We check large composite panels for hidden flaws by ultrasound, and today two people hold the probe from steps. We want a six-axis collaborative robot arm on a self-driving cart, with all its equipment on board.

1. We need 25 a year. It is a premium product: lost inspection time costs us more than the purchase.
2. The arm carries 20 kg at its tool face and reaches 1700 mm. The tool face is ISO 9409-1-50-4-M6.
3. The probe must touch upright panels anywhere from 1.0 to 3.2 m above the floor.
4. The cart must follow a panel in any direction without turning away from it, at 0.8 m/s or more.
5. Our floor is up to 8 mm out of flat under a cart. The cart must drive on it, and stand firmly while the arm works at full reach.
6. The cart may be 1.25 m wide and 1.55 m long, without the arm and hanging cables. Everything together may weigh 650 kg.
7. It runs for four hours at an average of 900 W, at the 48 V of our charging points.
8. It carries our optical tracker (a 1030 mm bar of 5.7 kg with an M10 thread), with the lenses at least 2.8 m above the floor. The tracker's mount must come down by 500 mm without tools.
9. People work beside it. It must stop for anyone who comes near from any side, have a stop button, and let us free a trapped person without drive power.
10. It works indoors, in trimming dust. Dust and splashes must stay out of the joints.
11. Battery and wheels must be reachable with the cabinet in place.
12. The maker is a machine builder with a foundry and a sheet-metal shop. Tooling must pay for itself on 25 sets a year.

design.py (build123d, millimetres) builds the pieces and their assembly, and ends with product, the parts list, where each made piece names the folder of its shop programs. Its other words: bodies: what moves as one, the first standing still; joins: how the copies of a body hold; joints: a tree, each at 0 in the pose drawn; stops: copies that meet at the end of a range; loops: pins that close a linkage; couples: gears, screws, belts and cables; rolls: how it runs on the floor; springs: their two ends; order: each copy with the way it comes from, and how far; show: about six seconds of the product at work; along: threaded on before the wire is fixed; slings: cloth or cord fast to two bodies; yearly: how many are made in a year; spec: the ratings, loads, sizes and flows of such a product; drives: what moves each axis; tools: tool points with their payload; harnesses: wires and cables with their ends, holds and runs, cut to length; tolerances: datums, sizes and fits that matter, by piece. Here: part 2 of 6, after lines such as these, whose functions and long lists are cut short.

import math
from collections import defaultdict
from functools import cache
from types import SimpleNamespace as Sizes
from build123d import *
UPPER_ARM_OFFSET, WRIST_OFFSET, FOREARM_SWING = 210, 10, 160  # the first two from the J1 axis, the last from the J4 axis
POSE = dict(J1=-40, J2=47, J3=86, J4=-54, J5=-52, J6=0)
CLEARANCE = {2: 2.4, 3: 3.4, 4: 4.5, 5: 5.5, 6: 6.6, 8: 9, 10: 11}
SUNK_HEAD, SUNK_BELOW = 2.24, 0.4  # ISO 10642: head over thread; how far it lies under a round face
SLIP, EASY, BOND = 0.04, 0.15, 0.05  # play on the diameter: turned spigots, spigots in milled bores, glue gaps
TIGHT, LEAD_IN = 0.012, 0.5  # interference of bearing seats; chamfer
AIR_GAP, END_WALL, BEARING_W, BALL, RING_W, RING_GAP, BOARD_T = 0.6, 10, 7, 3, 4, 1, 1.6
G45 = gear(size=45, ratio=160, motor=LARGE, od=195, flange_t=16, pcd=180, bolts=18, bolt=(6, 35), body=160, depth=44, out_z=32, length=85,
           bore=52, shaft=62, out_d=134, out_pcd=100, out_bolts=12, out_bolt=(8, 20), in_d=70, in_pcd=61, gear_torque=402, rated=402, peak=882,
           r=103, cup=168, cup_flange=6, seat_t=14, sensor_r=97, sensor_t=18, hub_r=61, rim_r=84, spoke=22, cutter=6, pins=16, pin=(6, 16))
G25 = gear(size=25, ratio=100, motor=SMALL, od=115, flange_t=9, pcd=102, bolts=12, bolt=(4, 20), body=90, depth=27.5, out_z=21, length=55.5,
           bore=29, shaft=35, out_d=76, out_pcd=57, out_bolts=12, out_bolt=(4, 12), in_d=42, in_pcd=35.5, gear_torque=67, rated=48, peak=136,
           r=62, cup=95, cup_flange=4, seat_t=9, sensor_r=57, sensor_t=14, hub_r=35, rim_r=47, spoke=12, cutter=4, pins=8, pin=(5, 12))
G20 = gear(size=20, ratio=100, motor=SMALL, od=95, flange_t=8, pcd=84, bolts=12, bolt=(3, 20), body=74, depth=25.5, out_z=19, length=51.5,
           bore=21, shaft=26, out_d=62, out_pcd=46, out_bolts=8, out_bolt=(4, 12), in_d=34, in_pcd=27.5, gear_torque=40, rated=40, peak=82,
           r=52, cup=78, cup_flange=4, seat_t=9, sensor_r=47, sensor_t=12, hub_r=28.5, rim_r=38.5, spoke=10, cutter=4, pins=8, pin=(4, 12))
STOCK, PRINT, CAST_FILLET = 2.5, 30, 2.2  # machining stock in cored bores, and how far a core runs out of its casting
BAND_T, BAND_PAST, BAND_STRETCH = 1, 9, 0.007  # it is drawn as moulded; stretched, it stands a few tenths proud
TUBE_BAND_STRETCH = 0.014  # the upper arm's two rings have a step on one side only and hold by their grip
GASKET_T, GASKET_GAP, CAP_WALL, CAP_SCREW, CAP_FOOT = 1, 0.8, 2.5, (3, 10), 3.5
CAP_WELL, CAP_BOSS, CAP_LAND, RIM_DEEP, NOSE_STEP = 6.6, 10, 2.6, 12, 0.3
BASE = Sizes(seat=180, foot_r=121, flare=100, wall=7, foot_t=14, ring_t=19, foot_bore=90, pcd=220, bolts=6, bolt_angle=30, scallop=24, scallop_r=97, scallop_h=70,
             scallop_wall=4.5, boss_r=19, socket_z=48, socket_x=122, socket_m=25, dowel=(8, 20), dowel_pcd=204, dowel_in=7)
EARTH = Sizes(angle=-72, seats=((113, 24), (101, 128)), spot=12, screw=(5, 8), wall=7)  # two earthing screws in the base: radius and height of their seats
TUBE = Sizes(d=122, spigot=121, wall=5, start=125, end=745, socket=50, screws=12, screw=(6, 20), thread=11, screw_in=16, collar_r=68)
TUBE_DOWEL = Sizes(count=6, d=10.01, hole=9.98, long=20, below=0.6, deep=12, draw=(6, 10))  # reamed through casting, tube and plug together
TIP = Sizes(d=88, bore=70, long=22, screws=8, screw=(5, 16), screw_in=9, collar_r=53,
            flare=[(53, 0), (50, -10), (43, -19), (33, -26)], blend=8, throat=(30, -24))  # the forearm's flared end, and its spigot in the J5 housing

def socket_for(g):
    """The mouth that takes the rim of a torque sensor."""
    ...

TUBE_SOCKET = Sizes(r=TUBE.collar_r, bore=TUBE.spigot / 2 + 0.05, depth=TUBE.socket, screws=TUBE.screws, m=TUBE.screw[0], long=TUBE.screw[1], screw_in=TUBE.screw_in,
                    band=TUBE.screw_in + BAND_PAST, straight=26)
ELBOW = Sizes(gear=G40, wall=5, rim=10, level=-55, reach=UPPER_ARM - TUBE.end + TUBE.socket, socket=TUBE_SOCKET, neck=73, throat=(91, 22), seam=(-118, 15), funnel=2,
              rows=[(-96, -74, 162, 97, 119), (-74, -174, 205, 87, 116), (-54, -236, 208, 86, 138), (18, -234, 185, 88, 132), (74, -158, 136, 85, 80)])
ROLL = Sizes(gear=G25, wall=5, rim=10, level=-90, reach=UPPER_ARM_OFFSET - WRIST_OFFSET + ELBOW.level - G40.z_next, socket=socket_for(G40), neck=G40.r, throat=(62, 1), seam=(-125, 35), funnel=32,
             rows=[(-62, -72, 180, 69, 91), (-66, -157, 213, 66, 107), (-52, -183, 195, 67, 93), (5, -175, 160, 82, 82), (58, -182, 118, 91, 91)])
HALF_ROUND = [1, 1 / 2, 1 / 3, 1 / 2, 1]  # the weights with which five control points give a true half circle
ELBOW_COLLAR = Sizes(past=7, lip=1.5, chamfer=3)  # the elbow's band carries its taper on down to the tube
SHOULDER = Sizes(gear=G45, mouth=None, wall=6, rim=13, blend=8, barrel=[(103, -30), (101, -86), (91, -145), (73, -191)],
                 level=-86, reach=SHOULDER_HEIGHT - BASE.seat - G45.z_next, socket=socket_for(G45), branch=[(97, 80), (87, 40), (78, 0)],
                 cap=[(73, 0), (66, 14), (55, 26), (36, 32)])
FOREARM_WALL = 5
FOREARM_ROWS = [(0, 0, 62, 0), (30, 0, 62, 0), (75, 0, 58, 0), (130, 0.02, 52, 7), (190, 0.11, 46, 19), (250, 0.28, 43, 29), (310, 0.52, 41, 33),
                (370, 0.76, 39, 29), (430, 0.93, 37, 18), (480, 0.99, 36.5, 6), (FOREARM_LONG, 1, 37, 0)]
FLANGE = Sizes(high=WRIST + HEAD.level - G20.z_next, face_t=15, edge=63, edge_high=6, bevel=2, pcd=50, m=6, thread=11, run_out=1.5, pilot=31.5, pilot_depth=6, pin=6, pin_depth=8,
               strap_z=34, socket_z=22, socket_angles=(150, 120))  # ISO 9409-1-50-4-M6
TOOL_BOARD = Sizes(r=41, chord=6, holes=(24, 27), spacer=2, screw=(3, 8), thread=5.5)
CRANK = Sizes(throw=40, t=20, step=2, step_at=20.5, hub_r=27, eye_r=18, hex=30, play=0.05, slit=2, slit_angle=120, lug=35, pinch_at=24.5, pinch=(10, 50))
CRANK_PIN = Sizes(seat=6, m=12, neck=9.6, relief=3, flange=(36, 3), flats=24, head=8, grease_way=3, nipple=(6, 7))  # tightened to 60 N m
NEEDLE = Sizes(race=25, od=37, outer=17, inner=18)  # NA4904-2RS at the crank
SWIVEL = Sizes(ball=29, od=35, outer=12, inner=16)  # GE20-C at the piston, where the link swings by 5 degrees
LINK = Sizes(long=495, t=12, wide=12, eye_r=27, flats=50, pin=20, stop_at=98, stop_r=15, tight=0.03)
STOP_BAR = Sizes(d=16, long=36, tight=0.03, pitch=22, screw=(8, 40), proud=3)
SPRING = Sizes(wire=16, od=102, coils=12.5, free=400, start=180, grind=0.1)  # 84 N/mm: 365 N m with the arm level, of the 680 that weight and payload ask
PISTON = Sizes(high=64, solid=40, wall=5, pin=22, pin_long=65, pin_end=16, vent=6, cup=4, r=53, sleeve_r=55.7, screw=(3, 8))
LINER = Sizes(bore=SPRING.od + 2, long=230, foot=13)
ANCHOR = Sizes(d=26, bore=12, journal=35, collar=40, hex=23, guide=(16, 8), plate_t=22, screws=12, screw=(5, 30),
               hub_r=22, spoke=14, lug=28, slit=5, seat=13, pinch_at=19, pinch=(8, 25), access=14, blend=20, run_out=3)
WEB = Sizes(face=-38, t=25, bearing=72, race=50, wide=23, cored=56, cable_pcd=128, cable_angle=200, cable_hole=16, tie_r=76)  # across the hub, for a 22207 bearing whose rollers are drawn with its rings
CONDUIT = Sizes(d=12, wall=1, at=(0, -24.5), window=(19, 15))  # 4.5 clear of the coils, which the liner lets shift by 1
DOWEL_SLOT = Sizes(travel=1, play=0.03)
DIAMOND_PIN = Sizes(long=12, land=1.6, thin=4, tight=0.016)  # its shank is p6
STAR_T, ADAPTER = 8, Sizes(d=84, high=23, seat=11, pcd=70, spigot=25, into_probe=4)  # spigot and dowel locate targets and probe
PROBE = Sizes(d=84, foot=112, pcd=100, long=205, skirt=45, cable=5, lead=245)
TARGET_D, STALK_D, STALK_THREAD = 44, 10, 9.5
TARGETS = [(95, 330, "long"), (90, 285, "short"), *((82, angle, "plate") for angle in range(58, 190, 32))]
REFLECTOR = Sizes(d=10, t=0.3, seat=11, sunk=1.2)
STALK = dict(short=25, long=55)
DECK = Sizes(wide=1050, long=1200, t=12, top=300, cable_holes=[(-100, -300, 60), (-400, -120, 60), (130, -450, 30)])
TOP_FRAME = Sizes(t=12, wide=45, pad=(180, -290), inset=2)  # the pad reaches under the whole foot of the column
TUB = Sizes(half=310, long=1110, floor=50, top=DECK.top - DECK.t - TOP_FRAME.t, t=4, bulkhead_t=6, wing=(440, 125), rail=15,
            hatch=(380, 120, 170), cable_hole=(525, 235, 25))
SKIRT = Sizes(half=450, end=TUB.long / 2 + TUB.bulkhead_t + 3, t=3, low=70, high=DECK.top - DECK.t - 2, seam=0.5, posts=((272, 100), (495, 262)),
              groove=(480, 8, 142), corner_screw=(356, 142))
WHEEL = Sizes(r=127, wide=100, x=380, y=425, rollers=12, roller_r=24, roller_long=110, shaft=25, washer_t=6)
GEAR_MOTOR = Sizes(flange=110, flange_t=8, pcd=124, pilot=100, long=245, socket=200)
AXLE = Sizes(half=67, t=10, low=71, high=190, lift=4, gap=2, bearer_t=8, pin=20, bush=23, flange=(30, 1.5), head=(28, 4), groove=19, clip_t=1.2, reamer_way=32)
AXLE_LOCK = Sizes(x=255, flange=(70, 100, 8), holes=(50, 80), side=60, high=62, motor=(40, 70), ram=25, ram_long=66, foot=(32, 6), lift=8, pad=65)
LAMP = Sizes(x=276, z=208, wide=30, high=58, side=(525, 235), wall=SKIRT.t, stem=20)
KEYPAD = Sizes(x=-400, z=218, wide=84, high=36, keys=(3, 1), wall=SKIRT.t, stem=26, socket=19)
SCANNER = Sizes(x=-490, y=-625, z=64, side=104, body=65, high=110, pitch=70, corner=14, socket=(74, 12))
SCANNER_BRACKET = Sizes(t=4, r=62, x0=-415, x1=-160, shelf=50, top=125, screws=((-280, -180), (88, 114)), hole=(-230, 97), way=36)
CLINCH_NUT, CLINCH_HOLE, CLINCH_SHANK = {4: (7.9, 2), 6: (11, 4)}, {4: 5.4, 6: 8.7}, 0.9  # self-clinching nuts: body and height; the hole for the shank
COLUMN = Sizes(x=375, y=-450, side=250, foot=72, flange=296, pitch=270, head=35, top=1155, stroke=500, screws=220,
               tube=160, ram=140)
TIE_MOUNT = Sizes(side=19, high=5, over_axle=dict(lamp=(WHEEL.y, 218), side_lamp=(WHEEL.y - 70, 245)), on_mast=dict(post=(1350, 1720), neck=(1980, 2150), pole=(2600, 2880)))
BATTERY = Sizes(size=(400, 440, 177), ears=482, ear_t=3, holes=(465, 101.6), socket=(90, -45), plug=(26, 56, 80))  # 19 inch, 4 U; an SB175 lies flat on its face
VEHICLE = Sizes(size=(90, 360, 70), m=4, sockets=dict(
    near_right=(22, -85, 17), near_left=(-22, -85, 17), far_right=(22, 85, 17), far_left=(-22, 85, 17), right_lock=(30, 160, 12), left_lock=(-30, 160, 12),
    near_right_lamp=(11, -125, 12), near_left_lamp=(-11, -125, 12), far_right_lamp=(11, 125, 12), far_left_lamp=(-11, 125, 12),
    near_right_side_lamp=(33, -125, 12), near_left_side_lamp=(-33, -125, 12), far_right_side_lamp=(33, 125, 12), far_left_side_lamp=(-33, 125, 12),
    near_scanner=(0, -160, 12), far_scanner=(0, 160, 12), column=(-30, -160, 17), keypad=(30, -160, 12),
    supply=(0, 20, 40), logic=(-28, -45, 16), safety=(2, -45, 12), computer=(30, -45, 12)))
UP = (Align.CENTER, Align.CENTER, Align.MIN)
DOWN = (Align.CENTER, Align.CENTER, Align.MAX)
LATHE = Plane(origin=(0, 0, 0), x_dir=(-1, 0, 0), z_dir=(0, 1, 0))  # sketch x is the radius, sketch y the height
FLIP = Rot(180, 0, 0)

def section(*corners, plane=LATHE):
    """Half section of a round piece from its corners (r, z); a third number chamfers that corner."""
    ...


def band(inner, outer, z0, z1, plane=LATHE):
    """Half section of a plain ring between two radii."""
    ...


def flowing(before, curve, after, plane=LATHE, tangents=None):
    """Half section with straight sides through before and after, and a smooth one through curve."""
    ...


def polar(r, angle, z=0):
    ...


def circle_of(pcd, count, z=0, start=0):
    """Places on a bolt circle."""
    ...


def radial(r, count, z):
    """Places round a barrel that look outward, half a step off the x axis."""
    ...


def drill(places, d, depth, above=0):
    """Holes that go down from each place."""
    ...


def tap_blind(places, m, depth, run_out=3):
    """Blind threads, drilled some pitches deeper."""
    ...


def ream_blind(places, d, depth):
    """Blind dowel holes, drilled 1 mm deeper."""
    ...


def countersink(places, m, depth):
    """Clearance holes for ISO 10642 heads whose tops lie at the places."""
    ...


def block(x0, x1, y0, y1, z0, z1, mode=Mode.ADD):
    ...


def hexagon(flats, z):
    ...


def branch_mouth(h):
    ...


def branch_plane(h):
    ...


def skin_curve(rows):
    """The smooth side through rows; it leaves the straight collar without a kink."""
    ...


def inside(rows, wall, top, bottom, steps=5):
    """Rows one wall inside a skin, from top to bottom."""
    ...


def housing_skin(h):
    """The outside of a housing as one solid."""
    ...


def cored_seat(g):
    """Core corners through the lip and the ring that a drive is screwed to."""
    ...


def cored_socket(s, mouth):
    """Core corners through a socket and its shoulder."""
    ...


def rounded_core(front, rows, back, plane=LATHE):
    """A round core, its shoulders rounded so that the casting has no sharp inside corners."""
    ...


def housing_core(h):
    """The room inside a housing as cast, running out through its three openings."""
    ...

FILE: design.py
def cut_seat(g):
    """The bores, the face and the threads that take a drive."""
    revolve(section((0, g.z_lip), (g.lip_r + LEAD_IN, g.z_lip), (g.lip_r, g.z_lip - LEAD_IN), (g.lip_r, -g.cup_flange), (g.cup / 2, -g.cup_flange),
                    (g.cup / 2, -g.cup_flange - g.seat_t - 1), (0, -g.cup_flange - g.seat_t - 1)), mode=Mode.SUBTRACT)
    drill(circle_of(g.pcd, g.bolts, -g.cup_flange), g.bolt[0], g.seat_t)


def socket_screws(s):
    """The heads round a socket whose mouth lies at z = 0 and looks up."""
    return radial(s.r - BAND_T - SUNK_BELOW, s.screws, -s.screw_in)


SOCKET_DOWELS = radial(TUBE.collar_r - BAND_T, TUBE_DOWEL.count, -TUBE.screw_in)


def cut_socket(s, mouth):
    """The bore, the rebate for the cover band, the ring of countersinks, and between them the tube's dowel holes."""
    plane, spindle = Plane(mouth * LATHE.location), Axis(mouth)
    revolve(section((0, 1), (s.bore + 1 + LEAD_IN, 1), (s.bore, -LEAD_IN), (s.bore, -s.depth), (0, -s.depth), plane=plane), spindle, mode=Mode.SUBTRACT)
    revolve(band(s.r - BAND_T, s.r + 15, -s.band, 1, plane), spindle, mode=Mode.SUBTRACT)
    countersink([mouth * place for place in socket_screws(s)], s.m, s.r - s.bore)
    if s is TUBE_SOCKET:
        drill([mouth * place for place in SOCKET_DOWELS], TUBE_DOWEL.hole, s.r - s.bore)


def unstretched(s, r):
    return round(r * (1 - (TUBE_BAND_STRETCH if s is TUBE_SOCKET else BAND_STRETCH)), 1)


def make_cover_band(s):
    with BuildPart() as ring:
        revolve(band(unstretched(s, s.r - BAND_T), s.r, -s.band, 0))
    return ring.part


def make_elbow_collar():
    s, c, tube_r = TUBE_SOCKET, ELBOW_COLLAR, TUBE.d / 2
    lip_r = unstretched(s, tube_r)
    seat_r = unstretched(s, s.r - BAND_T)
    with BuildPart() as collar:
        revolve(flowing([(lip_r, c.past), (lip_r, 0), (seat_r - c.chamfer, 0), (seat_r, -c.chamfer), (seat_r, -s.band)],
                        [(ELBOW.neck, -s.band), (s.r + 0.5, -2 * c.chamfer), (tube_r + c.lip, c.past)], []))
    return collar.part


def rim_bolts(h, count=4, start=45):
    """Places on the rim under a cap, in the cap's frame."""
    return circle_of(2 * h.barrel[-1][0] - h.rim, count, 0, start)


def cap_frame(h):
    return Pos(0, 0, h.barrel[-1][1]) * FLIP


def screw_wells(bolts, wide, floor, high):
    """Notches over a cap's screws that run out through its side."""
    with BuildSketch(Plane.XY.offset(floor), mode=Mode.PRIVATE) as well:
        SlotCenterToCenter(2 * CAP_BOSS, wide)
    turns = [Rot(0, 0, math.degrees(math.atan2(place.position.Y, place.position.X))) for place in bolts]
    extrude([place * turn * Pos(CAP_BOSS, 0) * well.sketch.face() for place, turn in zip(bolts, turns)], high, mode=Mode.SUBTRACT)


def web_holes():
    return circle_of(WEB.cable_pcd, 2, WEB.face, WEB.cable_angle)


def make_housing(h):
    seam_r = h.barrel[-1][0]
    skin, core = housing_skin(h), housing_core(h)
    with BuildPart() as housing:
        add(skin)
        add(core, mode=Mode.SUBTRACT)
        if h.gear:
            cut_seat(h.gear)
        else:
            cut_socket(h.mouth, Pos())
            drill([Pos(0, 0, WEB.face)], WEB.bearing + BOND, WEB.wide, STOCK)
            drill([Pos(0, 0, WEB.face)], WEB.bearing - 8, WEB.t)
            drill(web_holes(), WEB.cable_hole, WEB.t)
        cut_socket(h.socket, branch_mouth(h))
        drill([cap_frame(h)], 2 * (seam_r - h.rim), 15)
        if h is SHOULDER:
            tap_blind([cap_frame(h) * place for place in anchor_bolts()], ANCHOR.screw[0], 9)
        else:
            tap_blind([cap_frame(h) * place for place in rim_bolts(h)], CAP_SCREW[0], 7)
    return housing.part


def make_cap(h):
    """A sintered dome with a nearly flat crown, a foot ring and four sunk screws."""
    seam_r, (crown_r, high) = h.cap[0][0], h.cap[-1]
    lean = Vector(h.cap[1]) - Vector(h.cap[0])
    outer = [*h.cap, (crown_r / 2, high + 1.5), (0, high + 2)]
    inner = [(r - CAP_WALL * a, z - CAP_WALL * b) for (r, z), (a, b) in zip(outer, ((1.1, 0), (1, 0.3), (0.8, 0.6), (0.2, 1), (0, 1), (0, 1)))]
    with BuildPart() as cap:
        revolve(flowing([(0, 0)], outer, [], tangents=[lean, (-1, 0)]))
        with BuildPart(mode=Mode.SUBTRACT):
            revolve(flowing([(0, 0)], inner, [], tangents=[lean, (-1, 0)]))
            revolve(band(seam_r - h.rim, seam_r, 0, CAP_FOOT), mode=Mode.SUBTRACT)
            screw_wells(rim_bolts(h), CAP_BOSS, 0, high)
        screw_wells(rim_bolts(h), CAP_WELL, CAP_FOOT, high)
        drill(rim_bolts(h), CLEARANCE[CAP_SCREW[0]], 0, CAP_FOOT)
    return cap.part


def make_gasket(h):
    with BuildPart() as gasket:
        revolve(band(h.barrel[-1][0] - h.rim, h.barrel[-1][0], 0, GASKET_T))
        drill(rim_bolts(h), CLEARANCE[CAP_SCREW[0]], 0, GASKET_T)
    return gasket.part


def knuckle_body(h, wall=0):
    """A knuckle's skin with its cap, or the room one wall inside it."""
    g, neck_x, side = h.gear, h.reach - h.socket.band, Vector(0, 1, 0)
    rows = [(-g.r, g.z_lip, g.r, g.r, g.r), *h.rows, (neck_x, h.level - h.neck, h.neck, h.neck, h.neck)]
    start, throat, end = (Vector(x, 0, z) for x, z in ((g.r, g.z_lip), h.throat, (neck_x, h.level + h.neck)))
    last, net = len(rows) - 1, []
    inner = [(start * (last - k) ** 2 + throat * 2 * k * (last - k) + end * k**2) / last**2 for k in range(len(rows))]
    outer = [Vector(x, 0, z) for x, z, *_ in rows]
    for k, row in enumerate(rows):
        across = (outer[k] - inner[k]).normalized()
        slants = [max(across.cross((rail[min(k + 1, last)] - rail[max(k - 1, 0)]).normalized()).length, 0.7) for rail in (inner, outer)]
        near, far = inner[k] + across * wall / slants[0], outer[k] - across * wall / slants[1]
        inside_r, half, outside_r = (size - wall for size in row[2:])
        net.append([near, near + side * inside_r, (near + far) / 2 + side * (4 * half - inside_r - outside_r), far + side * outside_r, far])
    sides = [Face.make_bezier_surface([[(p.X, hand * p.Y, p.Z) for p in row] for row in net], [HALF_ROUND] * len(net)) for hand in (1, -1)]
    ends = [Face(Wire([half.edges().sort_by(axis)[-1] for half in sides])) for axis in (Axis.Z, Axis.X)]
    return Solid(Shell(sides + ends)).fix()


def seam_frame(h):
    """z looks out of the housing, into the cap."""
    return Pos(0, 0, h.seam[0]) * Rot(0, h.seam[1], 0) * FLIP


def seam_points(h, inset, count=32):
    """Places round the seam, so far inside the skin, in the seam's frame."""
    skin, points = seam_frame(h).inverse() * knuckle_body(h), []
    for k in range(count):
        rim, normal = max(skin.find_intersection_points(Axis((0, 0, 0), ray := polar(1, 360 * k / count))), key=lambda hit: hit[0].dot(Vector(ray)))
        points.append(Vector(rim.X, rim.Y) - Vector(normal.X, normal.Y).normalized() * inset)
    return points


def seam_face(h, inset):
    points = seam_points(h, inset)
    return Face(Wire([Edge.make_three_point_arc(points[k - 1], points[k], points[k + 1]) for k in range(0, len(points), 2)]))


def seam_bolts(h):
    return [Pos(p) for p in seam_points(h, h.rim / 2, 8)[1::2]]


def knuckle_skin(h):
    """The outside of the casting: the skin up to the seam, and a nose for the socket."""
    body = knuckle_body(h)
    with BuildPart() as skin:
        add(body)
        split(bisect_by=Plane(seam_frame(h)), keep=Keep.BOTTOM)
        with Locations(branch_mouth(h)):
            Cylinder(h.neck - NOSE_STEP, h.socket.band, align=DOWN)
    return skin.part


def knuckle_core(h):
    """The room inside a knuckle as cast, running out through seat, socket and rim."""
    front, neck, seam = cored_seat(h.gear), cored_socket(h.socket, h.reach), seam_frame(h)
    (seat_r, under), (socket_r, floor) = front[-1], neck[-1]
    room, opening = knuckle_body(h, h.wall), seam * Pos(0, 0, PRINT) * seam_face(h, h.rim)
    with BuildPart() as core:
        add(room)
        for plane in (Plane.XY.offset(under), Plane.YZ.offset(floor), Plane(seam).offset(-RIM_DEEP)):
            split(bisect_by=plane, keep=Keep.BOTTOM)
        fillet([edge for face in core.faces().filter_by(GeomType.PLANE) for edge in face.edges()], CAST_FILLET)
        revolve(section(*front[:-1], (seat_r, under - 5), (0, under - 5)))
        revolve(section(*neck, (socket_r - h.funnel / 4, floor - h.funnel), (0, floor - h.funnel), plane=branch_plane(h)), Axis((0, 0, h.level), (1, 0, 0)))
        extrude(opening, PRINT + RIM_DEEP + 1, dir=-Plane(seam).z_dir)
    return core.part


def make_knuckle(h):
    skin, core, bolts = knuckle_skin(h), knuckle_core(h), seam_bolts(h)
    with BuildPart() as housing:
        add(skin)
        add(core, mode=Mode.SUBTRACT)
        cut_seat(h.gear)
        cut_socket(h.socket, branch_mouth(h))
        if h is ELBOW:
            chamfer(housing.faces().sort_by(Axis.X)[-1].outer_wire().edges(), ELBOW_COLLAR.chamfer)
        tap_blind([seam_frame(h) * place for place in bolts], CAP_SCREW[0], 7)
    return housing.part


def make_knuckle_cap(h):
    """A sintered hood that carries the knuckle's skin on, with a foot ring and four sunk screws."""
    to_cap = (seam_frame(h) * Pos(0, 0, GASKET_GAP)).inverse()
    outer, inner, opening, bolts = to_cap * knuckle_body(h), to_cap * knuckle_body(h, CAP_WALL), seam_face(h, h.rim), seam_bolts(h)
    beyond = seam_face(h, -CAP_LAND)
    feather = beyond - Pos(-2 * CAP_LAND, 0) * beyond
    with BuildPart() as cap:
        add(outer)
        split(bisect_by=Plane.XY)
        if h is ROLL:  # its skin meets the seam at a shallow angle, and ends in a land
            extrude(feather, CAP_FOOT, dir=(0, 0, 1), mode=Mode.SUBTRACT)
        with BuildPart(mode=Mode.SUBTRACT):
            add(inner)
            split(bisect_by=Plane.XY.offset(CAP_FOOT))
            extrude(opening, CAP_FOOT, dir=(0, 0, 1))
            screw_wells(bolts, CAP_BOSS + 2, 0, h.gear.r)
        screw_wells(bolts, CAP_WELL, CAP_FOOT, h.gear.r)
        drill(bolts, CLEARANCE[CAP_SCREW[0]], 0, CAP_FOOT)
    return cap.part


def make_knuckle_gasket(h):
    outline, opening, bolts = seam_face(h, 0.3), seam_face(h, h.rim), seam_bolts(h)
    with BuildPart() as gasket:
        extrude(outline, GASKET_T, dir=(0, 0, 1))
        extrude(opening, GASKET_T, dir=(0, 0, 1), mode=Mode.SUBTRACT)
        drill(bolts, CLEARANCE[CAP_SCREW[0]], 0, GASKET_T)
    return gasket.part


# The base is drawn in the frame of the J1 drive; its foot lies at z = -BASE.seat.
def foot_bolts(z):
    return circle_of(BASE.pcd, BASE.bolts, z, BASE.bolt_angle)


def dowel_slot(place, d):
    """Clocks a piece on a dowel that stands on the x axis, and leaves their distance from the middle free."""
    with BuildSketch() as slot:
        SlotCenterToCenter(DOWEL_SLOT.travel, d + DOWEL_SLOT.play)
    return Pos(place.position) * slot.sketch.face()


def base_dowels(z):
    return circle_of(BASE.dowel_pcd, 2, z)


BOLT_ANGLES = range(BASE.bolt_angle, 360, 360 // BASE.bolts)
BASE_SOCKET = Pos(-BASE.socket_x, 0, BASE.socket_z - BASE.seat) * Rot(0, -90, 0)
EARTH_SCREWS = [Rot(0, 0, EARTH.angle) * Pos(r, 0, z - BASE.seat) * Rot(0, 90, 0) for r, z in EARTH.seats]
BASE_ROWS = [(G45.r, BASE.flare - BASE.seat), (G45.r + 7, BASE.flare / 2 - BASE.seat), (BASE.foot_r, -BASE.seat)]


def scallop(wall=0):
    """The floor of the arched recess over a foot screw, on the x axis; or the back of the wall round it."""
    with BuildSketch() as arch:
        Rectangle(BASE.scallop + 2 * wall, BASE.scallop_h + 2 * wall, align=(Align.CENTER, Align.MIN))
        fillet(arch.vertices().group_by(Axis.Y)[-1], BASE.scallop / 2 + wall - 0.5)
        fillet(arch.vertices().group_by(Axis.Y)[0], 3.5)
    return Pos(BASE.scallop_r - wall, 0, BASE.foot_t - BASE.seat - wall) * (Plane.YZ * arch.face())


def base_skin():
    with BuildPart() as skin:
        revolve(flowing([(0, G45.z_lip), (G45.r, G45.z_lip)], after=[(0, -BASE.seat)], plane=Plane.XZ, **skin_curve(BASE_ROWS)))
        with Locations(BASE_SOCKET):
            Cylinder(BASE.boss_r, 25, align=DOWN)
    return skin.part


def base_core():
    front, foot, back = cored_seat(G45), BASE.ring_t - BASE.seat, scallop(BASE.scallop_wall)
    barrel = rounded_core(front, inside(BASE_ROWS, BASE.wall, front[-1][1], foot), [(BASE.foot_bore, foot), (BASE.foot_bore, -BASE.seat - PRINT), (0, -BASE.seat - PRINT)], Plane.XZ)
    with BuildPart() as core:
        add(barrel)
        for angle in BOLT_ANGLES:
            extrude(Rot(0, 0, angle) * back, BASE.foot_r - BASE.scallop_r, dir=polar(1, angle), mode=Mode.SUBTRACT)
    return core.part


def make_base():
    skin, core = base_skin(), base_core()
    with BuildPart() as base:
        add(skin)
        add(core, mode=Mode.SUBTRACT)
        cut_seat(G45)
        for angle in BOLT_ANGLES:
            extrude(Rot(0, 0, angle) * scallop(), BASE.foot_r - BASE.scallop_r, dir=polar(1, angle), mode=Mode.SUBTRACT)
        drill(foot_bolts(BASE.foot_t - BASE.seat), CLEARANCE[10], BASE.foot_t)
        fixed, sliding = base_dowels(-BASE.seat)
        drill([fixed * FLIP], BASE.dowel[0], BASE.ring_t + 3)
        extrude(dowel_slot(sliding, BASE.dowel[0]), BASE.dowel_in + 1, mode=Mode.SUBTRACT)
        drill([BASE_SOCKET], BASE.socket_m, 28)
        drill(EARTH_SCREWS, EARTH.spot, 0, 5)
        drill(EARTH_SCREWS, EARTH.screw[0], EARTH.wall)
    return base.part


# ================================================================ links
def tube_screws(r, end):
    """Along the upper arm z runs from J2 to J3; end is 0 at the hub and 1 at the elbow."""
    inset = TUBE.socket - TUBE.screw_in
    return radial(r, TUBE.screws, TUBE.end - inset if end else TUBE.start + inset)


def tube_dowels(r, end):
    return [Rot(0, 0, -180 / TUBE.screws) * place for place in tube_screws(r, end)[::TUBE.screws // TUBE_DOWEL.count]]


def make_upper_arm_tube():
    """Both ends are turned to fit their sockets."""
    r, spigot_r, low, high = TUBE.d / 2, TUBE.spigot / 2, TUBE.start + TUBE.socket + 0.5, TUBE.end - TUBE.socket - 0.5
    with BuildPart() as tube:
        revolve(section((r - TUBE.wall, TUBE.start), (spigot_r, TUBE.start, 1), (spigot_r, low), (r, low + 1), (r, high - 1), (spigot_r, high), (spigot_r, TUBE.end, 1), (r - TUBE.wall, TUBE.end)))
        for end in (0, 1):
            drill(tube_screws(TUBE.d / 2, end), TUBE.screw[0] + 0.2, TUBE.wall + 1)
            drill(tube_dowels(TUBE.d / 2, end), TUBE_DOWEL.hole, TUBE.wall + 1)
    return tube.part


def forearm_station(row):
    z, share, _, lean = row
    return Pos(share * FOREARM_SWING, 0, z) * Rot(0, lean, 0)


def forearm_sections(rows, wall=0):
    return [forearm_station(row) * Face(Wire.make_circle(row[2] - wall)) for row in rows]


def forearm_skin():
    tip = forearm_station(FOREARM_ROWS[-1])
    with BuildPart() as skin:
        loft(forearm_sections(FOREARM_ROWS))
        revolve(flowing([(0, 0)], TIP.flare, [(0, TIP.flare[-1][1])], Plane(tip * Plane.XZ.location)), Axis(tip))
        fillet(skin.edges(Select.NEW).filter_by(GeomType.BSPLINE).filter_by(lambda edge: edge.bounding_box().size.Y > 1), TIP.blend)
        with Locations(tip):
            Cylinder((TIP.d - EASY) / 2, TIP.long, align=UP)
    return skin.part


def forearm_core():
    root, tip = (FOREARM_ROWS[1][0], 0, G25.sensor_r - STOCK + FOREARM_WALL, 0), forearm_station(FOREARM_ROWS[-1])
    bore_r, end, (throat_r, throat_z) = TIP.bore / 2, TIP.long + PRINT, TIP.throat
    with BuildPart() as core:
        loft(forearm_sections([root, *FOREARM_ROWS[2:]], FOREARM_WALL))
        with Locations(forearm_station(root)):
            Cylinder(root[2] - FOREARM_WALL, root[0] + PRINT, align=DOWN)
        revolve(section((0, end), (bore_r, end), (bore_r, throat_z / 2), (throat_r, throat_z), (0, throat_z), plane=Plane(tip * Plane.XZ.location)), Axis(tip))
    return core.part


def make_forearm():
    skin, core = forearm_skin(), forearm_core()
    with BuildPart() as arm:
        add(skin)
        add(core, mode=Mode.SUBTRACT)
        cut_socket(socket_for(G25), FLIP)
        drill([forearm_station(FOREARM_ROWS[-1]) * place for place in radial(TIP.d / 2, TIP.screws, TIP.screw_in)], TIP.screw[0], (TIP.d - TIP.bore) / 2 + 1)
    return arm.part


def tool_sockets():
    return [Rot(0, 0, angle) * Pos(G20.r - 0.5, 0, FLANGE.socket_z) * Rot(0, 90, 0) for angle in FLANGE.socket_angles]


TOOL_BOARD_SEAT = Pos(0, 0, FLANGE.high - FLANGE.face_t) * FLIP
TOOL_BOARD_BOLTS = [Pos(side * TOOL_BOARD.holes[0], TOOL_BOARD.holes[1]) for side in (-1, 1)]


def make_tool_board():
    """A segment that hangs under the flange's face, opposite the torque amplifier."""
    b = TOOL_BOARD
    with BuildPart() as board:
        with BuildSketch():
            Circle(b.r)
            with Locations((0, b.chord)):
                Rectangle(2 * b.r, 2 * b.r, align=(Align.CENTER, Align.MAX), mode=Mode.SUBTRACT)
            with Locations(*TOOL_BOARD_BOLTS):
                Circle(1.6, mode=Mode.SUBTRACT)
        extrude(amount=BOARD_T)
    return board.part


def make_tool_flange():
    """A cup over the J6 sensor, with the ISO 9409-1-50-4-M6 face, the tool board and two M8 sockets. All holes in its face are blind."""
    f, room_r, mouth = FLANGE, G20.sensor_r - 2, socket_for(G20)
    with BuildPart() as flange:
        revolve(section((0, f.high - f.face_t), (room_r, f.high - f.face_t), (room_r, G20.sensor_t), (G20.sensor_r, G20.sensor_t), (G20.sensor_r, 0, LEAD_IN),
                        (G20.r - BAND_T, 0), (G20.r - BAND_T, mouth.band), (G20.r, mouth.band), (G20.r, f.high - f.edge_high, f.bevel), (f.edge / 2, f.high - f.edge_high), (f.edge / 2, f.high, LEAD_IN), (f.pilot / 2, f.high, LEAD_IN), (f.pilot / 2, f.high - f.pilot_depth), (0, f.high - f.pilot_depth)))
        countersink([FLIP * place for place in socket_screws(mouth)], mouth.m, 5)
        tap_blind(circle_of(f.pcd, 4, f.high, 45), f.m, f.thread, f.run_out)
        ream_blind(tool_dowel(f.high), f.pin, f.pin_depth)
        tap_blind([TOOL_BOARD_SEAT * place for place in TOOL_BOARD_BOLTS], TOOL_BOARD.screw[0], TOOL_BOARD.thread)
        drill(tool_sockets(), 8, 8)
        drill(tool_sockets(), 12, 0, 1)
    return flange.part


def make_panel_socket(m, collar, out, deep):
    """A round connector screwed into a wall at z = 0."""
    with BuildPart() as socket:
        revolve(section((0, -deep), (m / 2, -deep), (m / 2, 0), (collar / 2, 0), (collar / 2, out / 3), (m / 2 - 0.5, out / 3), (m / 2 - 0.5, out), (m / 2 - 1.5, out), (m / 2 - 1.5, out - 1), (0, out - 1)))
    return socket.part


def make_tie_mount():
    """A self-adhesive pad with a bridge for a cable tie; the cable runs along y."""
    with BuildPart() as mount:
        Box(TIE_MOUNT.side, TIE_MOUNT.side, 1.5, align=UP)
        Box(5, 10, TIE_MOUNT.high, align=UP)
        block(-3, 3, -3, 3, 1.5, TIE_MOUNT.high - 1.5, mode=Mode.SUBTRACT)
    return mount.part


def make_strap(r, wide, rise=0, toward=0):
    """Hook-and-loop strap round a link, with an eye for the probe cable."""
    with BuildPart() as strap:
        with BuildSketch():
            centres = [(0, 0), polar(rise, toward)] if rise else [(0, 0)]
            with Locations(*centres):
                Circle(r + 2)
            with Locations((r + 6, 0)):
                Circle(6)
                Circle(PROBE.cable / 2, mode=Mode.SUBTRACT)
            with Locations(*centres):
                Circle(r, mode=Mode.SUBTRACT)
        extrude(amount=wide / 2, both=True)
    return strap.part


# ================================================================ counterbalance
ANCHOR_SHOULDER = G45.z_next - WEB.face  # in the J2 drive's frame: where the crank bearing begins
LINK_PLANE = UPPER_ARM_OFFSET + SHOULDER.level
CRANK_FACE = LINK_PLANE - NEEDLE.inner / 2 + CRANK.step


def piston_pin_z(lean):
    """How far up the arm the piston's pin lies when J2 leans by this angle."""
    across, along, _ = polar(CRANK.throw, 90 - lean)
    return along + math.sqrt(LINK.long**2 - across**2)


SPRING_FITTED = round(piston_pin_z(POSE["J2"]) - PISTON.pin - SPRING.start, 2)


def anchor_bolts():
    return rim_bolts(SHOULDER, ANCHOR.screws, 0)


ANCHOR_PINCH = Pos(-ANCHOR.pinch_at, ANCHOR.seat, ANCHOR.plate_t / 2) * Rot(-90, 0, 0)
ANCHOR_RIM = math.sqrt(SHOULDER.barrel[-1][0] ** 2 - (ANCHOR.pinch_at + ANCHOR.access / 2) ** 2) - ANCHOR.seat  # from the pinch screw's seat to the plug in the rim


def make_anchor_plate(slit=True):
    """A spoked plate on the shoulder's rim. Its slit hub is drawn shut on the anchor shaft's hexagon, through a hole in the rim."""
    a, seam_r = ANCHOR, SHOULDER.barrel[-1][0]
    with BuildPart() as plate:
        Cylinder(seam_r, a.plate_t, align=UP)
        with BuildSketch() as windows:
            Circle(seam_r - SHOULDER.rim - 1)
            Rectangle(a.spoke, 2 * seam_r, mode=Mode.SUBTRACT)
            Rectangle(seam_r, a.spoke, align=(Align.MIN, Align.CENTER), mode=Mode.SUBTRACT)
            fillet(windows.vertices().filter_by(lambda v: v.X > 0 and Vector(v).length > a.hub_r), 6)
            Circle(a.hub_r, mode=Mode.SUBTRACT)
            Rectangle(a.lug, 2 * a.hub_r, align=(Align.MAX, Align.CENTER), mode=Mode.SUBTRACT)
            fillet(windows.vertices().filter_by(lambda v: v.X < 0 or Vector(v).length < a.hub_r + 1), 6)
        extrude(amount=a.plate_t, mode=Mode.SUBTRACT)
        extrude(hexagon(a.hex, 0), a.plate_t, mode=Mode.SUBTRACT)
        top = Pos(0, 0, a.plate_t)
        countersink([top * place for place in anchor_bolts()], a.screw[0], a.plate_t)
        tap_blind([top * place for place in rim_bolts(SHOULDER)], CAP_SCREW[0], 7)
        drill([ANCHOR_PINCH], a.access, 0, seam_r)
        drill([ANCHOR_PINCH], CLEARANCE[a.pinch[0]], a.seat)
        tap_blind([ANCHOR_PINCH], a.pinch[0], a.pinch[1] + 2)
        if slit:
            block(-a.lug, 0, -a.slit / 2, a.slit / 2, 0, a.plate_t, mode=Mode.SUBTRACT)
    return plate.part


def make_anchor_shaft(stock=0):
    """In the J2 drive's frame. Its bearing locates it; then the anchor plate is clamped on the rear hexagon, and the crank on the front one.
    The shank bends and twists with every swing of the arm: it blends into the collar's cone, and the rear flats run out in a radius.
    Its core is of 36 HRC, and its skin is nitrided against fretting and fatigue in the clamps."""
    a, rear, cone_foot = ANCHOR, SHOULDER.barrel[-1][1] - ANCHOR.plate_t, ANCHOR_SHOULDER - 18
    journal_r, corner_r, front = (a.journal + TIGHT + stock) / 2, a.journal / 2 - 0.5, CRANK_FACE - CRANK.t - 1
    with BuildPart() as shaft:
        with BuildSketch(LATHE) as outline:
            add(section((a.bore / 2, rear), (a.d / 2, rear, 1), (a.d / 2, cone_foot), (a.collar / 2, ANCHOR_SHOULDER - 3), (a.collar / 2, ANCHOR_SHOULDER),
                        (journal_r, ANCHOR_SHOULDER), (journal_r, front - 2 - 2 * stock), (corner_r, front), (corner_r, CRANK_FACE, 1),
                        (a.guide[0] / 2, CRANK_FACE, LEAD_IN), (a.guide[0] / 2, CRANK_FACE - a.guide[1]), (a.bore / 2, CRANK_FACE - a.guide[1]), plane=Plane.XY))
            fillet(outline.vertices().sort_by_distance((a.d / 2, cone_foot))[0], a.blend)
        revolve()
        with BuildSketch(*(Plane.XZ.rotated((0, 0, 30 + 60 * k)) for k in range(6))):
            with Locations(((a.hex - CRANK.play) / 2, rear)):
                RectangleRounded(a.d / 2, 2 * (a.plate_t + 1 + a.run_out), a.run_out, align=(Align.MIN, Align.CENTER))
        extrude(amount=a.d / 2, both=True, mode=Mode.SUBTRACT)
        with BuildSketch(Plane.XY.offset(front)):
            Circle(a.collar / 2)
            RegularPolygon((CRANK.hex - CRANK.play) / 2, 6, major_radius=False, mode=Mode.SUBTRACT)
        extrude(amount=CRANK.t + 1, mode=Mode.SUBTRACT)
    return shaft.part


def make_wire_guide():
    """A bell-mouthed bush that keeps the wires off the edge of the anchor shaft's bore."""
    od, long = ANCHOR.guide
    with BuildPart() as bush:
        revolve(band(ANCHOR.bore / 2 - 0.5, od / 2 + 0.03, -long, 0))
        fillet(bush.edges().filter_by(GeomType.CIRCLE).group_by(SortBy.RADIUS)[0].sort_by(Axis.Z)[-1], 2)
    return bush.part


CRANK_SEAT, CRANK_SLIT = Pos(CRANK.throw, 0, CRANK.t - CRANK.step), Rot(0, 0, -CRANK.slit_angle)
CRANK_PINCH = CRANK_SLIT * Pos(CRANK.pinch_at, CRANK.hub_r, CRANK.t / 2) * Rot(-90, 0, 0)  # reached through the hub's branch


def make_crank(slit=True):
    """Its slit hub is drawn shut on the hexagon; the pin stands in a bored seat, and clamps the needle bearing's inner ring on the stepped face."""
    c, pin = CRANK, [CRANK_SEAT]
    with BuildPart() as crank:
        with BuildSketch() as outline:
            Circle(c.hub_r)
            with Locations((c.throw / 2, 0)):
                SlotCenterToCenter(c.throw, 2 * c.eye_r)
            with Locations(CRANK_SLIT):
                Rectangle(c.lug, 2 * c.hub_r, align=(Align.MIN, Align.CENTER))
            fillet([v for v in outline.vertices() if abs(abs(v.Y) - c.eye_r) < 0.01 and 0 < v.X < c.throw - 1], 7)
        extrude(amount=c.t)
        block(c.step_at, c.throw + c.eye_r, -c.hub_r, c.hub_r, c.t - c.step, c.t, mode=Mode.SUBTRACT)
        extrude(hexagon(c.hex, 0), c.t, mode=Mode.SUBTRACT)
        drill(pin, CRANK_PIN.m, c.t)
        drill(pin, LINK.pin, CRANK_PIN.seat)
        drill([CRANK_PINCH], CLEARANCE[c.pinch[0]], c.hub_r)
        drill([CRANK_PINCH], c.pinch[0], 2 * c.hub_r)
        if slit:
            with Locations(CRANK_SLIT):
                block(0, c.lug, -c.slit / 2, c.slit / 2, 0, c.t, mode=Mode.SUBTRACT)
    return crank.part


CRANK_PIN_TIP, CRANK_PIN_FOOT = CRANK.step - CRANK.t, 0.5 - CRANK_PIN.seat
CRANK_PIN_TOP = NEEDLE.inner + CRANK_PIN.flange[1] + CRANK_PIN.head
GREASE_OUTLET = Pos(LINK.pin / 2, 0, NEEDLE.inner / 2) * Rot(0, 90, 0)


def make_crank_pin():
    """The crank's stepped face lies at z = 0; the thread takes locker. The bearing is greased through it, from under the hub's cap."""
    p, r, tip, foot, top = CRANK_PIN, (LINK.pin - SLIP / 2) / 2, CRANK_PIN_TIP, CRANK_PIN_FOOT, CRANK_PIN_TOP
    with BuildPart() as pin:
        revolve(section((0, tip), (p.m / 2, tip, 1), (p.m / 2, foot - p.relief), (p.neck / 2, foot - p.relief), (p.neck / 2, foot), (r, foot, LEAD_IN), (r, NEEDLE.inner),
                        (p.flange[0] / 2, NEEDLE.inner), (p.flange[0] / 2, top - p.head, LEAD_IN), (0, top - p.head)))
        extrude(hexagon(p.flats, top), -p.head)
        tap_blind([Pos(0, 0, top)], *p.nipple)
        drill([Pos(0, 0, top)], p.grease_way, top - NEEDLE.inner / 2 + 2)
        drill([GREASE_OUTLET], p.grease_way, LINK.pin / 2)
    return pin.part


LINK_EYES = [(0, LINK.eye_r, NEEDLE.od - LINK.tight), (LINK.stop_at, LINK.stop_r, STOP_BAR.d), (LINK.long, LINK.eye_r, SWIVEL.od - LINK.tight)]  # place, radius, bore


def make_link():
    with BuildPart() as link:
        with BuildSketch() as outline:
            with Locations((LINK.long / 2, 0)):
                Rectangle(LINK.long, LINK.wide)
            for x, r, _ in LINK_EYES:
                with Locations((x, 0)):
                    Circle(r)
            fillet([v for v in outline.vertices() if abs(abs(v.Y) - LINK.wide / 2) < 0.01], 20)
            Rectangle(3 * LINK.long, LINK.flats, mode=Mode.INTERSECT)
        extrude(amount=LINK.t / 2, both=True)
        for x, _, bore in LINK_EYES:
            drill([Pos(x, 0, LINK.t / 2)], bore, LINK.t)
    return link.part


JACK_HOLES = [Pos(-STOP_BAR.d / 2, 0, side * STOP_BAR.pitch / 2) * Rot(0, -90, 0) for side in (-1, 1)]


def make_stop_bar(tapped=True):
    """Pressed into the link's middle eye; its two set screws stand 2 mm under the spring seat when the arm is upright.
    Wound up against the seat, from under the hub's cap, they take the spring's whole force: crank pin and anchor plate then come off without load."""
    b = STOP_BAR
    with BuildPart() as bar:
        revolve(section((0, -b.long / 2), ((b.d + b.tight) / 2, -b.long / 2, LEAD_IN), ((b.d + b.tight) / 2, b.long / 2, LEAD_IN), (0, b.long / 2)))
        if tapped:
            drill(JACK_HOLES, b.screw[0], b.d + 1, 1)
    return bar.part


PLUG_R, SEAT_SPIGOT_R = TUBE.d / 2 - TUBE.wall - 0.05, (LINER.bore - EASY) / 2
LINER_FOOT = SPRING.start - LINER.foot
LINER_SCREWS = [Rot(0, 0, 90) * place for place in radial(PISTON.sleeve_r - SUNK_BELOW, 2, LINER_FOOT + LINER.foot / 2)]
CONDUIT_ENDS = (TUBE.start + TUBE.socket - TUBE.screw_in - 8, TUBE.end - TUBE.socket + TUBE.screw_in + 8)


def drill_plug(end):
    tap_blind(tube_screws(PLUG_R, end), TUBE.screw[0], TUBE.thread)
    drill(tube_dowels(PLUG_R, end), TUBE_DOWEL.hole, TUBE_DOWEL.deep)


def make_spring_seat():
    """Plugs the tube at the hub: it takes the tube's screws and dowels, the liner, and the ground foot of the spring."""
    top, bottom = SPRING.start, CONDUIT_ENDS[0]
    with BuildPart() as seat:
        revolve(section((0, bottom), (PLUG_R, bottom, 1), (PLUG_R, LINER_FOOT), (SEAT_SPIGOT_R, LINER_FOOT), (SEAT_SPIGOT_R, top, LEAD_IN), (0, top)))
        with BuildSketch(Plane.XY.offset(bottom)):
            RectangleRounded(2 * CRANK.throw - 4, LINK.t + 2.5, 5.5)
        extrude(amount=top - bottom, mode=Mode.SUBTRACT)
        drill([Pos(*CONDUIT.at, top)], CONDUIT.d + 0.1, top - bottom)
        drill_plug(0)
        tap_blind(LINER_SCREWS, PISTON.screw[0], PISTON.screw[1] + 1)
    return seat.part


def make_spring_liner():
    """Guides the spring from outside, and keeps it off tube and conduit."""
    r, top = LINER.bore / 2, LINER_FOOT + LINER.long
    with BuildPart() as liner:
        revolve(section((r, LINER_FOOT, LEAD_IN), (PISTON.sleeve_r, LINER_FOOT, LEAD_IN), (PISTON.sleeve_r, top, LEAD_IN), (r, top, 2)))
        countersink(LINER_SCREWS, PISTON.screw[0], 5)
    return liner.part


def make_tube_plug():
    """Plugs the tube at the elbow: it takes the tube's screws and dowels, and the end of the conduit."""
    top = CONDUIT_ENDS[1]
    with BuildPart() as plug:
        revolve(section((0, top - 16), (PLUG_R, top - 16, 1), (PLUG_R, top, 1), (0, top)))
        drill([Pos(*CONDUIT.at, top)], CONDUIT.d + 0.1, 16)
        drill_plug(1)
    return plug.part

def make_conduit():
    with BuildPart() as conduit:
        revolve(band(CONDUIT.d / 2 - CONDUIT.wall, CONDUIT.d / 2, *CONDUIT_ENDS))
    return conduit.part


PISTON_BORE = Pos(0, PISTON.r, PISTON.pin) * Rot(-90, 0, 0)
SLEEVE_SCREWS = [Rot(0, 0, 90) * place for place in radial(PISTON.sleeve_r - SUNK_BELOW, 2, PISTON.pin)]


def make_piston():
    """The spring's ground end bears on z = 0. The pin is pressed to the floor of its bore, short of the conduit's window."""
    p = PISTON
    with BuildPart() as piston:
        revolve(section((0, 0), (LINER.bore / 2, 0), (LINER.bore / 2, -p.cup), (p.r + 1.5, -p.cup), (p.r + 1.5, 0), (p.r, 0), (p.r, p.high, 1),
                        (p.r - p.wall, p.high), (p.r - p.wall, p.solid), (0, p.solid)))
        with BuildSketch():
            SlotOverall(LINK.flats + 14, SWIVEL.inner + 0.2)
            with Locations(CONDUIT.at):
                SlotOverall(*CONDUIT.window)
        extrude(amount=p.solid, mode=Mode.SUBTRACT)
        drill([PISTON_BORE], LINK.pin, p.r + p.pin_end)
        drill([PISTON_BORE], p.vent, p.r - CONDUIT.at[1])
        tap_blind(SLEEVE_SCREWS, p.screw[0], p.screw[1] + 1)
    return piston.part


def make_piston_sleeve():
    with BuildPart() as sleeve:
        revolve(section((PISTON.r + SLIP, 0, LEAD_IN), (PISTON.sleeve_r, 0, LEAD_IN), (PISTON.sleeve_r, PISTON.high - 2, LEAD_IN), (PISTON.r + SLIP, PISTON.high - 2, LEAD_IN)))
        countersink(SLEEVE_SCREWS, PISTON.screw[0], 4)
    return sleeve.part


def make_balance_spring():
    """Both ends are ground square to the axis."""
    with BuildPart() as spring:
        revolve(band(SPRING.od / 2 - SPRING.wire, SPRING.od / 2, SPRING.grind, SPRING.grind + SPRING_FITTED))
    return spring.part


# ================================================================ tool; z = 0 is the flange's face
def tool_dowel(z):
    return [Pos(FLANGE.pcd / 2, 0, z)]


def make_diamond_pin():
    """Round in the flange; its relieved half clocks the adapter, and leaves their distance from the middle free."""
    p, r = DIAMOND_PIN, FLANGE.pin / 2
    with BuildPart() as pin:
        Cylinder(r + p.tight / 2, p.long / 2, align=UP)
        with BuildSketch():
            Polygon((p.thin / 2, 0), (p.land / 2, r), (-p.land / 2, r), (-p.thin / 2, 0), (-p.land / 2, -r), (p.land / 2, -r), align=None)
            Circle(r, mode=Mode.INTERSECT)
        extrude(amount=p.long)
    return pin.part


def make_tool_adapter():
    a, pilot_r, spigot_r, top = ADAPTER, (FLANGE.pilot - SLIP) / 2, (ADAPTER.spigot - SLIP) / 2, ADAPTER.high + STAR_T + ADAPTER.into_probe
    with BuildPart() as adapter:
        revolve(section((10, -4), (pilot_r, -4, LEAD_IN), (pilot_r, 0), (a.d / 2, 0, 1), (a.d / 2, a.high, 1), (spigot_r, a.high), (spigot_r, top, LEAD_IN), (10, top)))
        drill(circle_of(FLANGE.pcd, 4, a.high, 45), CLEARANCE[FLANGE.m], a.high)
        drill(circle_of(FLANGE.pcd, 4, a.high, 45), 11, a.high - a.seat)
        drill(tool_dowel(a.high), FLANGE.pin, a.high)
        tap_blind(circle_of(a.pcd, 4, a.high), 5, 10)
    return adapter.part


STALK_HOLES = [Pos(polar(r, angle, STAR_T)) for r, angle, mount in TARGETS if mount in STALK]
BALL_HOLES = [Pos(polar(r, angle, STAR_T)) for r, angle, mount in TARGETS if mount not in STALK]
REFLECTOR_SEATS = [Pos(0, 0, TARGET_D / 2) * Rot(0, 0, 72 * k + turn) * Rot(0, lean, 0) * Pos(0, 0, TARGET_D / 2 - REFLECTOR.sunk)
                   for lean, turn, count in ((0, 0, 1), (63, 0, 5), (117, 36, 5)) for k in range(count)]


def make_target_plate():
    with BuildPart() as plate:
        with BuildSketch():
            Circle(PROBE.foot / 2 + 1)
            for r, angle, _ in TARGETS:
                with Locations(polar(r / 2, angle)):
                    SlotCenterToCenter(r, 18, rotation=angle)
        extrude(amount=STAR_T)
        drill(STALK_HOLES, CLEARANCE[5], STAR_T)
        drill(BALL_HOLES, 5, STAR_T)
        countersink(circle_of(ADAPTER.pcd, 4, STAR_T - SUNK_BELOW), 5, STAR_T)
        drill(circle_of(PROBE.pcd, 4, STAR_T), 5, STAR_T)
        drill(tool_dowel(STAR_T), FLANGE.pin, STAR_T)
        drill([Pos(0, 0, STAR_T)], ADAPTER.spigot, STAR_T)
    return plate.part


def make_stalk(long):
    with BuildPart() as stalk:
        revolve(section((0, 0), (STALK_D / 2, 0, LEAD_IN), (STALK_D / 2, long, LEAD_IN), (0, long)))
        tap_blind([FLIP, Pos(0, 0, long)], 5, STALK_THREAD)
    return stalk.part


def make_target_ball():
    """A black ball with flats for the reflectors, on an M5 stud."""
    with BuildPart() as ball:
        with Locations(Pos(0, 0, TARGET_D / 2) * Rot(0, 0, 18)):
            Sphere(TARGET_D / 2)
        drill(REFLECTOR_SEATS, REFLECTOR.seat, 0, 2 * REFLECTOR.sunk)
        Cylinder(STALK_D / 2, 4, align=UP)
        Cylinder(2.5, 7, align=DOWN)
    return ball.part


def make_probe():
    """Dry-coupled ultrasonic probe head: foot flange, waist and sprung body."""
    r = PROBE.d / 2
    with BuildPart() as probe:
        revolve(section((0, 0), (PROBE.foot / 2, 0), (PROBE.foot / 2, 8), (28, 8), (28, 70), (r, 80), (r, PROBE.long - 30), (r - 6, PROBE.long - 30), (r - 6, PROBE.long), (0, PROBE.long)))
        with Locations(*radial(r, 4, PROBE.long - 45)):  # the heads of its own screws
            Cylinder(4, 4)
        drill(circle_of(PROBE.pcd, 4, 8), CLEARANCE[5], 8)
        drill([Pos()], ADAPTER.spigot, 0, ADAPTER.into_probe + 1)
        extrude(dowel_slot(*tool_dowel(0), FLANGE.pin), ADAPTER.into_probe + 1, mode=Mode.SUBTRACT)
    return probe.part


def make_probe_shoe():
    r = PROBE.d / 2
    with BuildPart() as shoe:
        revolve(section((r - 6, -30), (r + 3, -30, 2), (r + 3, 4, 2), (r, 4), (r, PROBE.skirt), (r - 4, PROBE.skirt), (r - 6, 0)))
    return shoe.part


# ================================================================ sheet metal and box sections
def folded(corners, t, plane):
    """Section of a sheet along its outer corners, which turn left; the inner bend radius is one thickness."""
    points = [Vector(c) for c in corners]
    inward = [(b - a).normalized().rotate(Axis.Z, 90) * t for a, b in zip(points, points[1:])]
    inner = [p + a + b for p, a, b in zip(points, [Vector(), *inward], [*inward, Vector()])]
    face = Face(Wire.make_polygon(points + inner[::-1]))
    for bends, radius in ((points[1:-1], 2 * t), (inner[1:-1], t)):
        face = face.fillet_2d(radius, [v for v in face.vertices() if any((Vector(v) - p).length < 0.01 for p in bends)])
    return plane * face


def grid(wide, long, z=0):
    """The four corners of a hole pattern."""
    return [Pos(x * wide / 2, y * long / 2, z) for y in (-1, 1) for x in (-1, 1)]


def facing(x, y, z, way):
    """A place whose z looks along +x, -x, +y or -y."""
    return Pos(x, y, z) * {"+x": Rot(0, 90, 0), "-x": Rot(0, -90, 0), "+y": Rot(-90, 0, 0), "-y": Rot(90, 0, 0)}[way]


def box_section(wide, high, wall, plane=Plane.XY):
    with BuildSketch() as sketch:
        RectangleRounded(wide, high, 2 * wall)
        RectangleRounded(wide - 2 * wall, high - 2 * wall, wall, mode=Mode.SUBTRACT)
    return plane * sketch.face()


# ================================================================ chassis, in the cart's frame
AXLES = {f"{end} {side}": facing(sx * (TUB.half + GEAR_MOTOR.flange_t), sy * WHEEL.y, WHEEL.r, way)
         for end, sy in (("near", -1), ("far", 1)) for side, sx, way in (("left", -1, "-x"), ("right", 1, "+x"))}
ENDS = [Rot(), Rot(0, 0, 180)]
BATTERY_AT, VEHICLE_AT = Pos(-TUB.half, 0, TUB.floor + TUB.t + TUB.rail + BATTERY.size[2] / 2), Pos(210, 0, TUB.floor + TUB.t)
BATTERY_BOLTS = [facing(0, *tuple(place.position)[:2], "-x") for place in grid(*BATTERY.holes)]
BATTERY_SOCKET = facing(-BATTERY.ear_t - BATTERY.plug[0] / 2, *BATTERY.socket, "-y")
DECK_BOLTS = ([Pos(side * (TUB.half - 25), y, DECK.top) for side in (-1, 1) for y in (-480, -160, 160, 480)]
              + [Pos(x, y, DECK.top) for x in (205, 420) for y in (-538, -315)] + [Pos(0, y, DECK.top) for y in (-538, 538)])
SKIRT_BOLTS = [facing(x, -SKIRT.end, z, "-y") for x in (-200, 200) for z in (170, 255)]
LOW_POSTS, HIGH_POSTS = ([facing(side * TUB.half, -y, z, way) for side, way in ((-1, "-x"), (1, "+x"))] for y, z in SKIRT.posts)
PANEL_POSTS = [facing(-TUB.half, end * y, z, "-x") for y, z in SKIRT.posts for end in (-1, 1)]
PAD_POSTS = [Pos(side * (SKIRT.posts[1][0] - WHEEL.y), SKIRT.posts[1][1] - WHEEL.r) for side in (-1, 1)]
SKIRT_POST_LONG = SKIRT.half - SKIRT.t - TUB.half
TUB_NUTS = [BATTERY_AT * place for place in BATTERY_BOLTS] + [end * place for end in ENDS for place in LOW_POSTS] + [ENDS[1] * place for place in HIGH_POSTS]
GEAR_MOTOR_BOLTS = circle_of(GEAR_MOTOR.pcd, 4, 0, 45)
LAMPS = [facing(side * LAMP.x, -SKIRT.end, LAMP.z, "-y") for side in (-1, 1)]
SIDE_LAMPS = [facing(-SKIRT.half, end * LAMP.side[0], LAMP.side[1], "-x") * Rot(0, 0, 90) for end in (-1, 1)]
CABLE_HOLES = [facing(side * TUB.half, -TUB.cable_hole[0], TUB.cable_hole[1], way) for side, way in ((-1, "-x"), (1, "+x"))]
CORNER_SCREWS = [facing(side * SKIRT.corner_screw[0], -SKIRT.end, SKIRT.corner_screw[1], "-y") for side in (-1, 1)]
KEYPAD_AT = facing(KEYPAD.x, -SKIRT.end, KEYPAD.z, "-y")
PIVOT = facing(0, WHEEL.y, WHEEL.r, "+y")
AXLE_ROOM = AXLE.half + AXLE.gap
AXLE_SWING = round(math.degrees(AXLE.lift / TUB.half), 2)
AXLE_LOCKS = {side: Pos(0, WHEEL.y, TUB.top) * turn * Pos(AXLE_LOCK.x, 0) for side, turn in zip(("right", "left"), ENDS)}
AXLE_LOCK_BOLTS = [place * FLIP for place in grid(*AXLE_LOCK.holes, -AXLE_LOCK.flange[2])]
AXLE_LOCK_SOCKET = facing(-AXLE_LOCK.side / 2 - AXLE_LOCK.motor[1] - 10, 0, -AXLE_LOCK.high / 2, "-x")
FRAME_LOCK_HOLES = [lock * place for lock in AXLE_LOCKS.values() for place in grid(*AXLE_LOCK.holes, TOP_FRAME.t)]
COLUMN_BOLTS = [Pos(COLUMN.x, COLUMN.y, DECK.top) * place for place in grid(COLUMN.pitch, COLUMN.pitch)]
SCANNER_AT = Pos(SCANNER.x, SCANNER.y, SCANNER.z) * Rot(0, 0, 45)
SCANNER_THREADS = [place * FLIP for place in grid(SCANNER.pitch, SCANNER.pitch)]
SCANNER_SOCKET = Rot(0, 0, -45) * facing(SCANNER.socket[0], 0, SCANNER.socket[1], "+x")
SCANNER_BOLTS = [SCANNER_AT * place * Pos(0, 0, SCANNER_BRACKET.t) for place in SCANNER_THREADS]
BRACKET_BOLTS = [facing(x, -SKIRT.end, z, "-y") for x in SCANNER_BRACKET.screws[0] for z in SCANNER_BRACKET.screws[1]]
SCANNER_HOLE = facing(SCANNER_BRACKET.hole[0], -SKIRT.end, SCANNER_BRACKET.hole[1], "-y")


def unit_bolts(unit, z=4):
    return grid(unit.size[0] - 30, unit.size[1] + 22, z)


def make_unit(unit):
    """A boxed unit with two foot flanges, cooling slots and round sockets on its lid."""
    wide, long, high = unit.size
    with BuildPart() as box:
        Box(wide, long, high, align=UP)
        fillet(box.edges().filter_by(Axis.Z), 6)
        Box(wide, long + 44, 4, align=UP)
        drill(unit_bolts(unit), CLEARANCE[unit.m], 4)
        with Locations((0, 0, high / 2)), GridLocations(wide, long / 9, 2, 7):
            Box(4, long / 18, 0.7 * high, mode=Mode.SUBTRACT)
        for x, y, d in unit.sockets.values():
            with Locations((x, y, high)):
                Cylinder(d / 2, 10, align=UP)
    return box.part


def make_battery():
    """A rack case that slides in along x; its ears bear on x = 0."""
    b, (deep, wide, high) = BATTERY, BATTERY.size
    with BuildPart() as battery:
        block(0, deep, -wide / 2, wide / 2, -high / 2, high / 2)
        block(-b.ear_t, 0, -b.ears / 2, b.ears / 2, -high / 2, high / 2)
        drill(BATTERY_BOLTS, CLEARANCE[6] + 0.6, 0, b.ear_t)
        block(-40, 0, -20, 120, -5, 5)  # handle
        block(-30, -b.ear_t, -10, 110, -5, 5, mode=Mode.SUBTRACT)
        with Locations(BATTERY_SOCKET):
            Box(*b.plug, align=DOWN)
    return battery.part


def make_tub():
    """The battery slides out through the left wall; a hatch in the right one gives on to the vehicle controller."""
    t, h = TUB.t, TUB.half
    with BuildPart() as tub:
        extrude(folded([(-h, TUB.top), (-h, TUB.floor), (h, TUB.floor), (h, TUB.top)], t, Plane.XZ), TUB.long / 2, both=True)
        for x, (wide, high, z), corner in ((-h, (BATTERY.size[1] + 5, BATTERY.size[2] + 5, BATTERY_AT.position.Z), 4), (h - t, TUB.hatch, 25)):
            with BuildSketch(Plane((x, 0, z), (0, 1, 0), (1, 0, 0))):
                RectangleRounded(wide, high, corner)
            extrude(amount=t, mode=Mode.SUBTRACT)
        with BuildSketch(Plane((0, WHEEL.y, AXLE.high + AXLE.lift), (0, 1, 0), (1, 0, 0))):  # the upper edges of these windows are the axle's stops
            RectangleRounded(2 * AXLE_ROOM, AXLE.high - AXLE.low + 2 * AXLE.lift + 0.5, 1.5, align=(Align.CENTER, Align.MAX))
        extrude(amount=h, both=True, mode=Mode.SUBTRACT)
        near = [axle for name, axle in AXLES.items() if "near" in name]
        drill(near, GEAR_MOTOR.pilot + 0.6, GEAR_MOTOR.flange_t + t)
        drill([end * hole for end in ENDS for hole in CABLE_HOLES], TUB.cable_hole[2], t)
        drill([axle * place for axle in near for place in GEAR_MOTOR_BOLTS], CLEARANCE[8], GEAR_MOTOR.flange_t + t)
        drill(TUB_NUTS, CLINCH_HOLE[6], t)
        drill(HIGH_POSTS, CLEARANCE[6] + 0.4, t)
        drill([VEHICLE_AT * place for place in unit_bolts(VEHICLE, 0)], VEHICLE.m, t)
    return tub.part
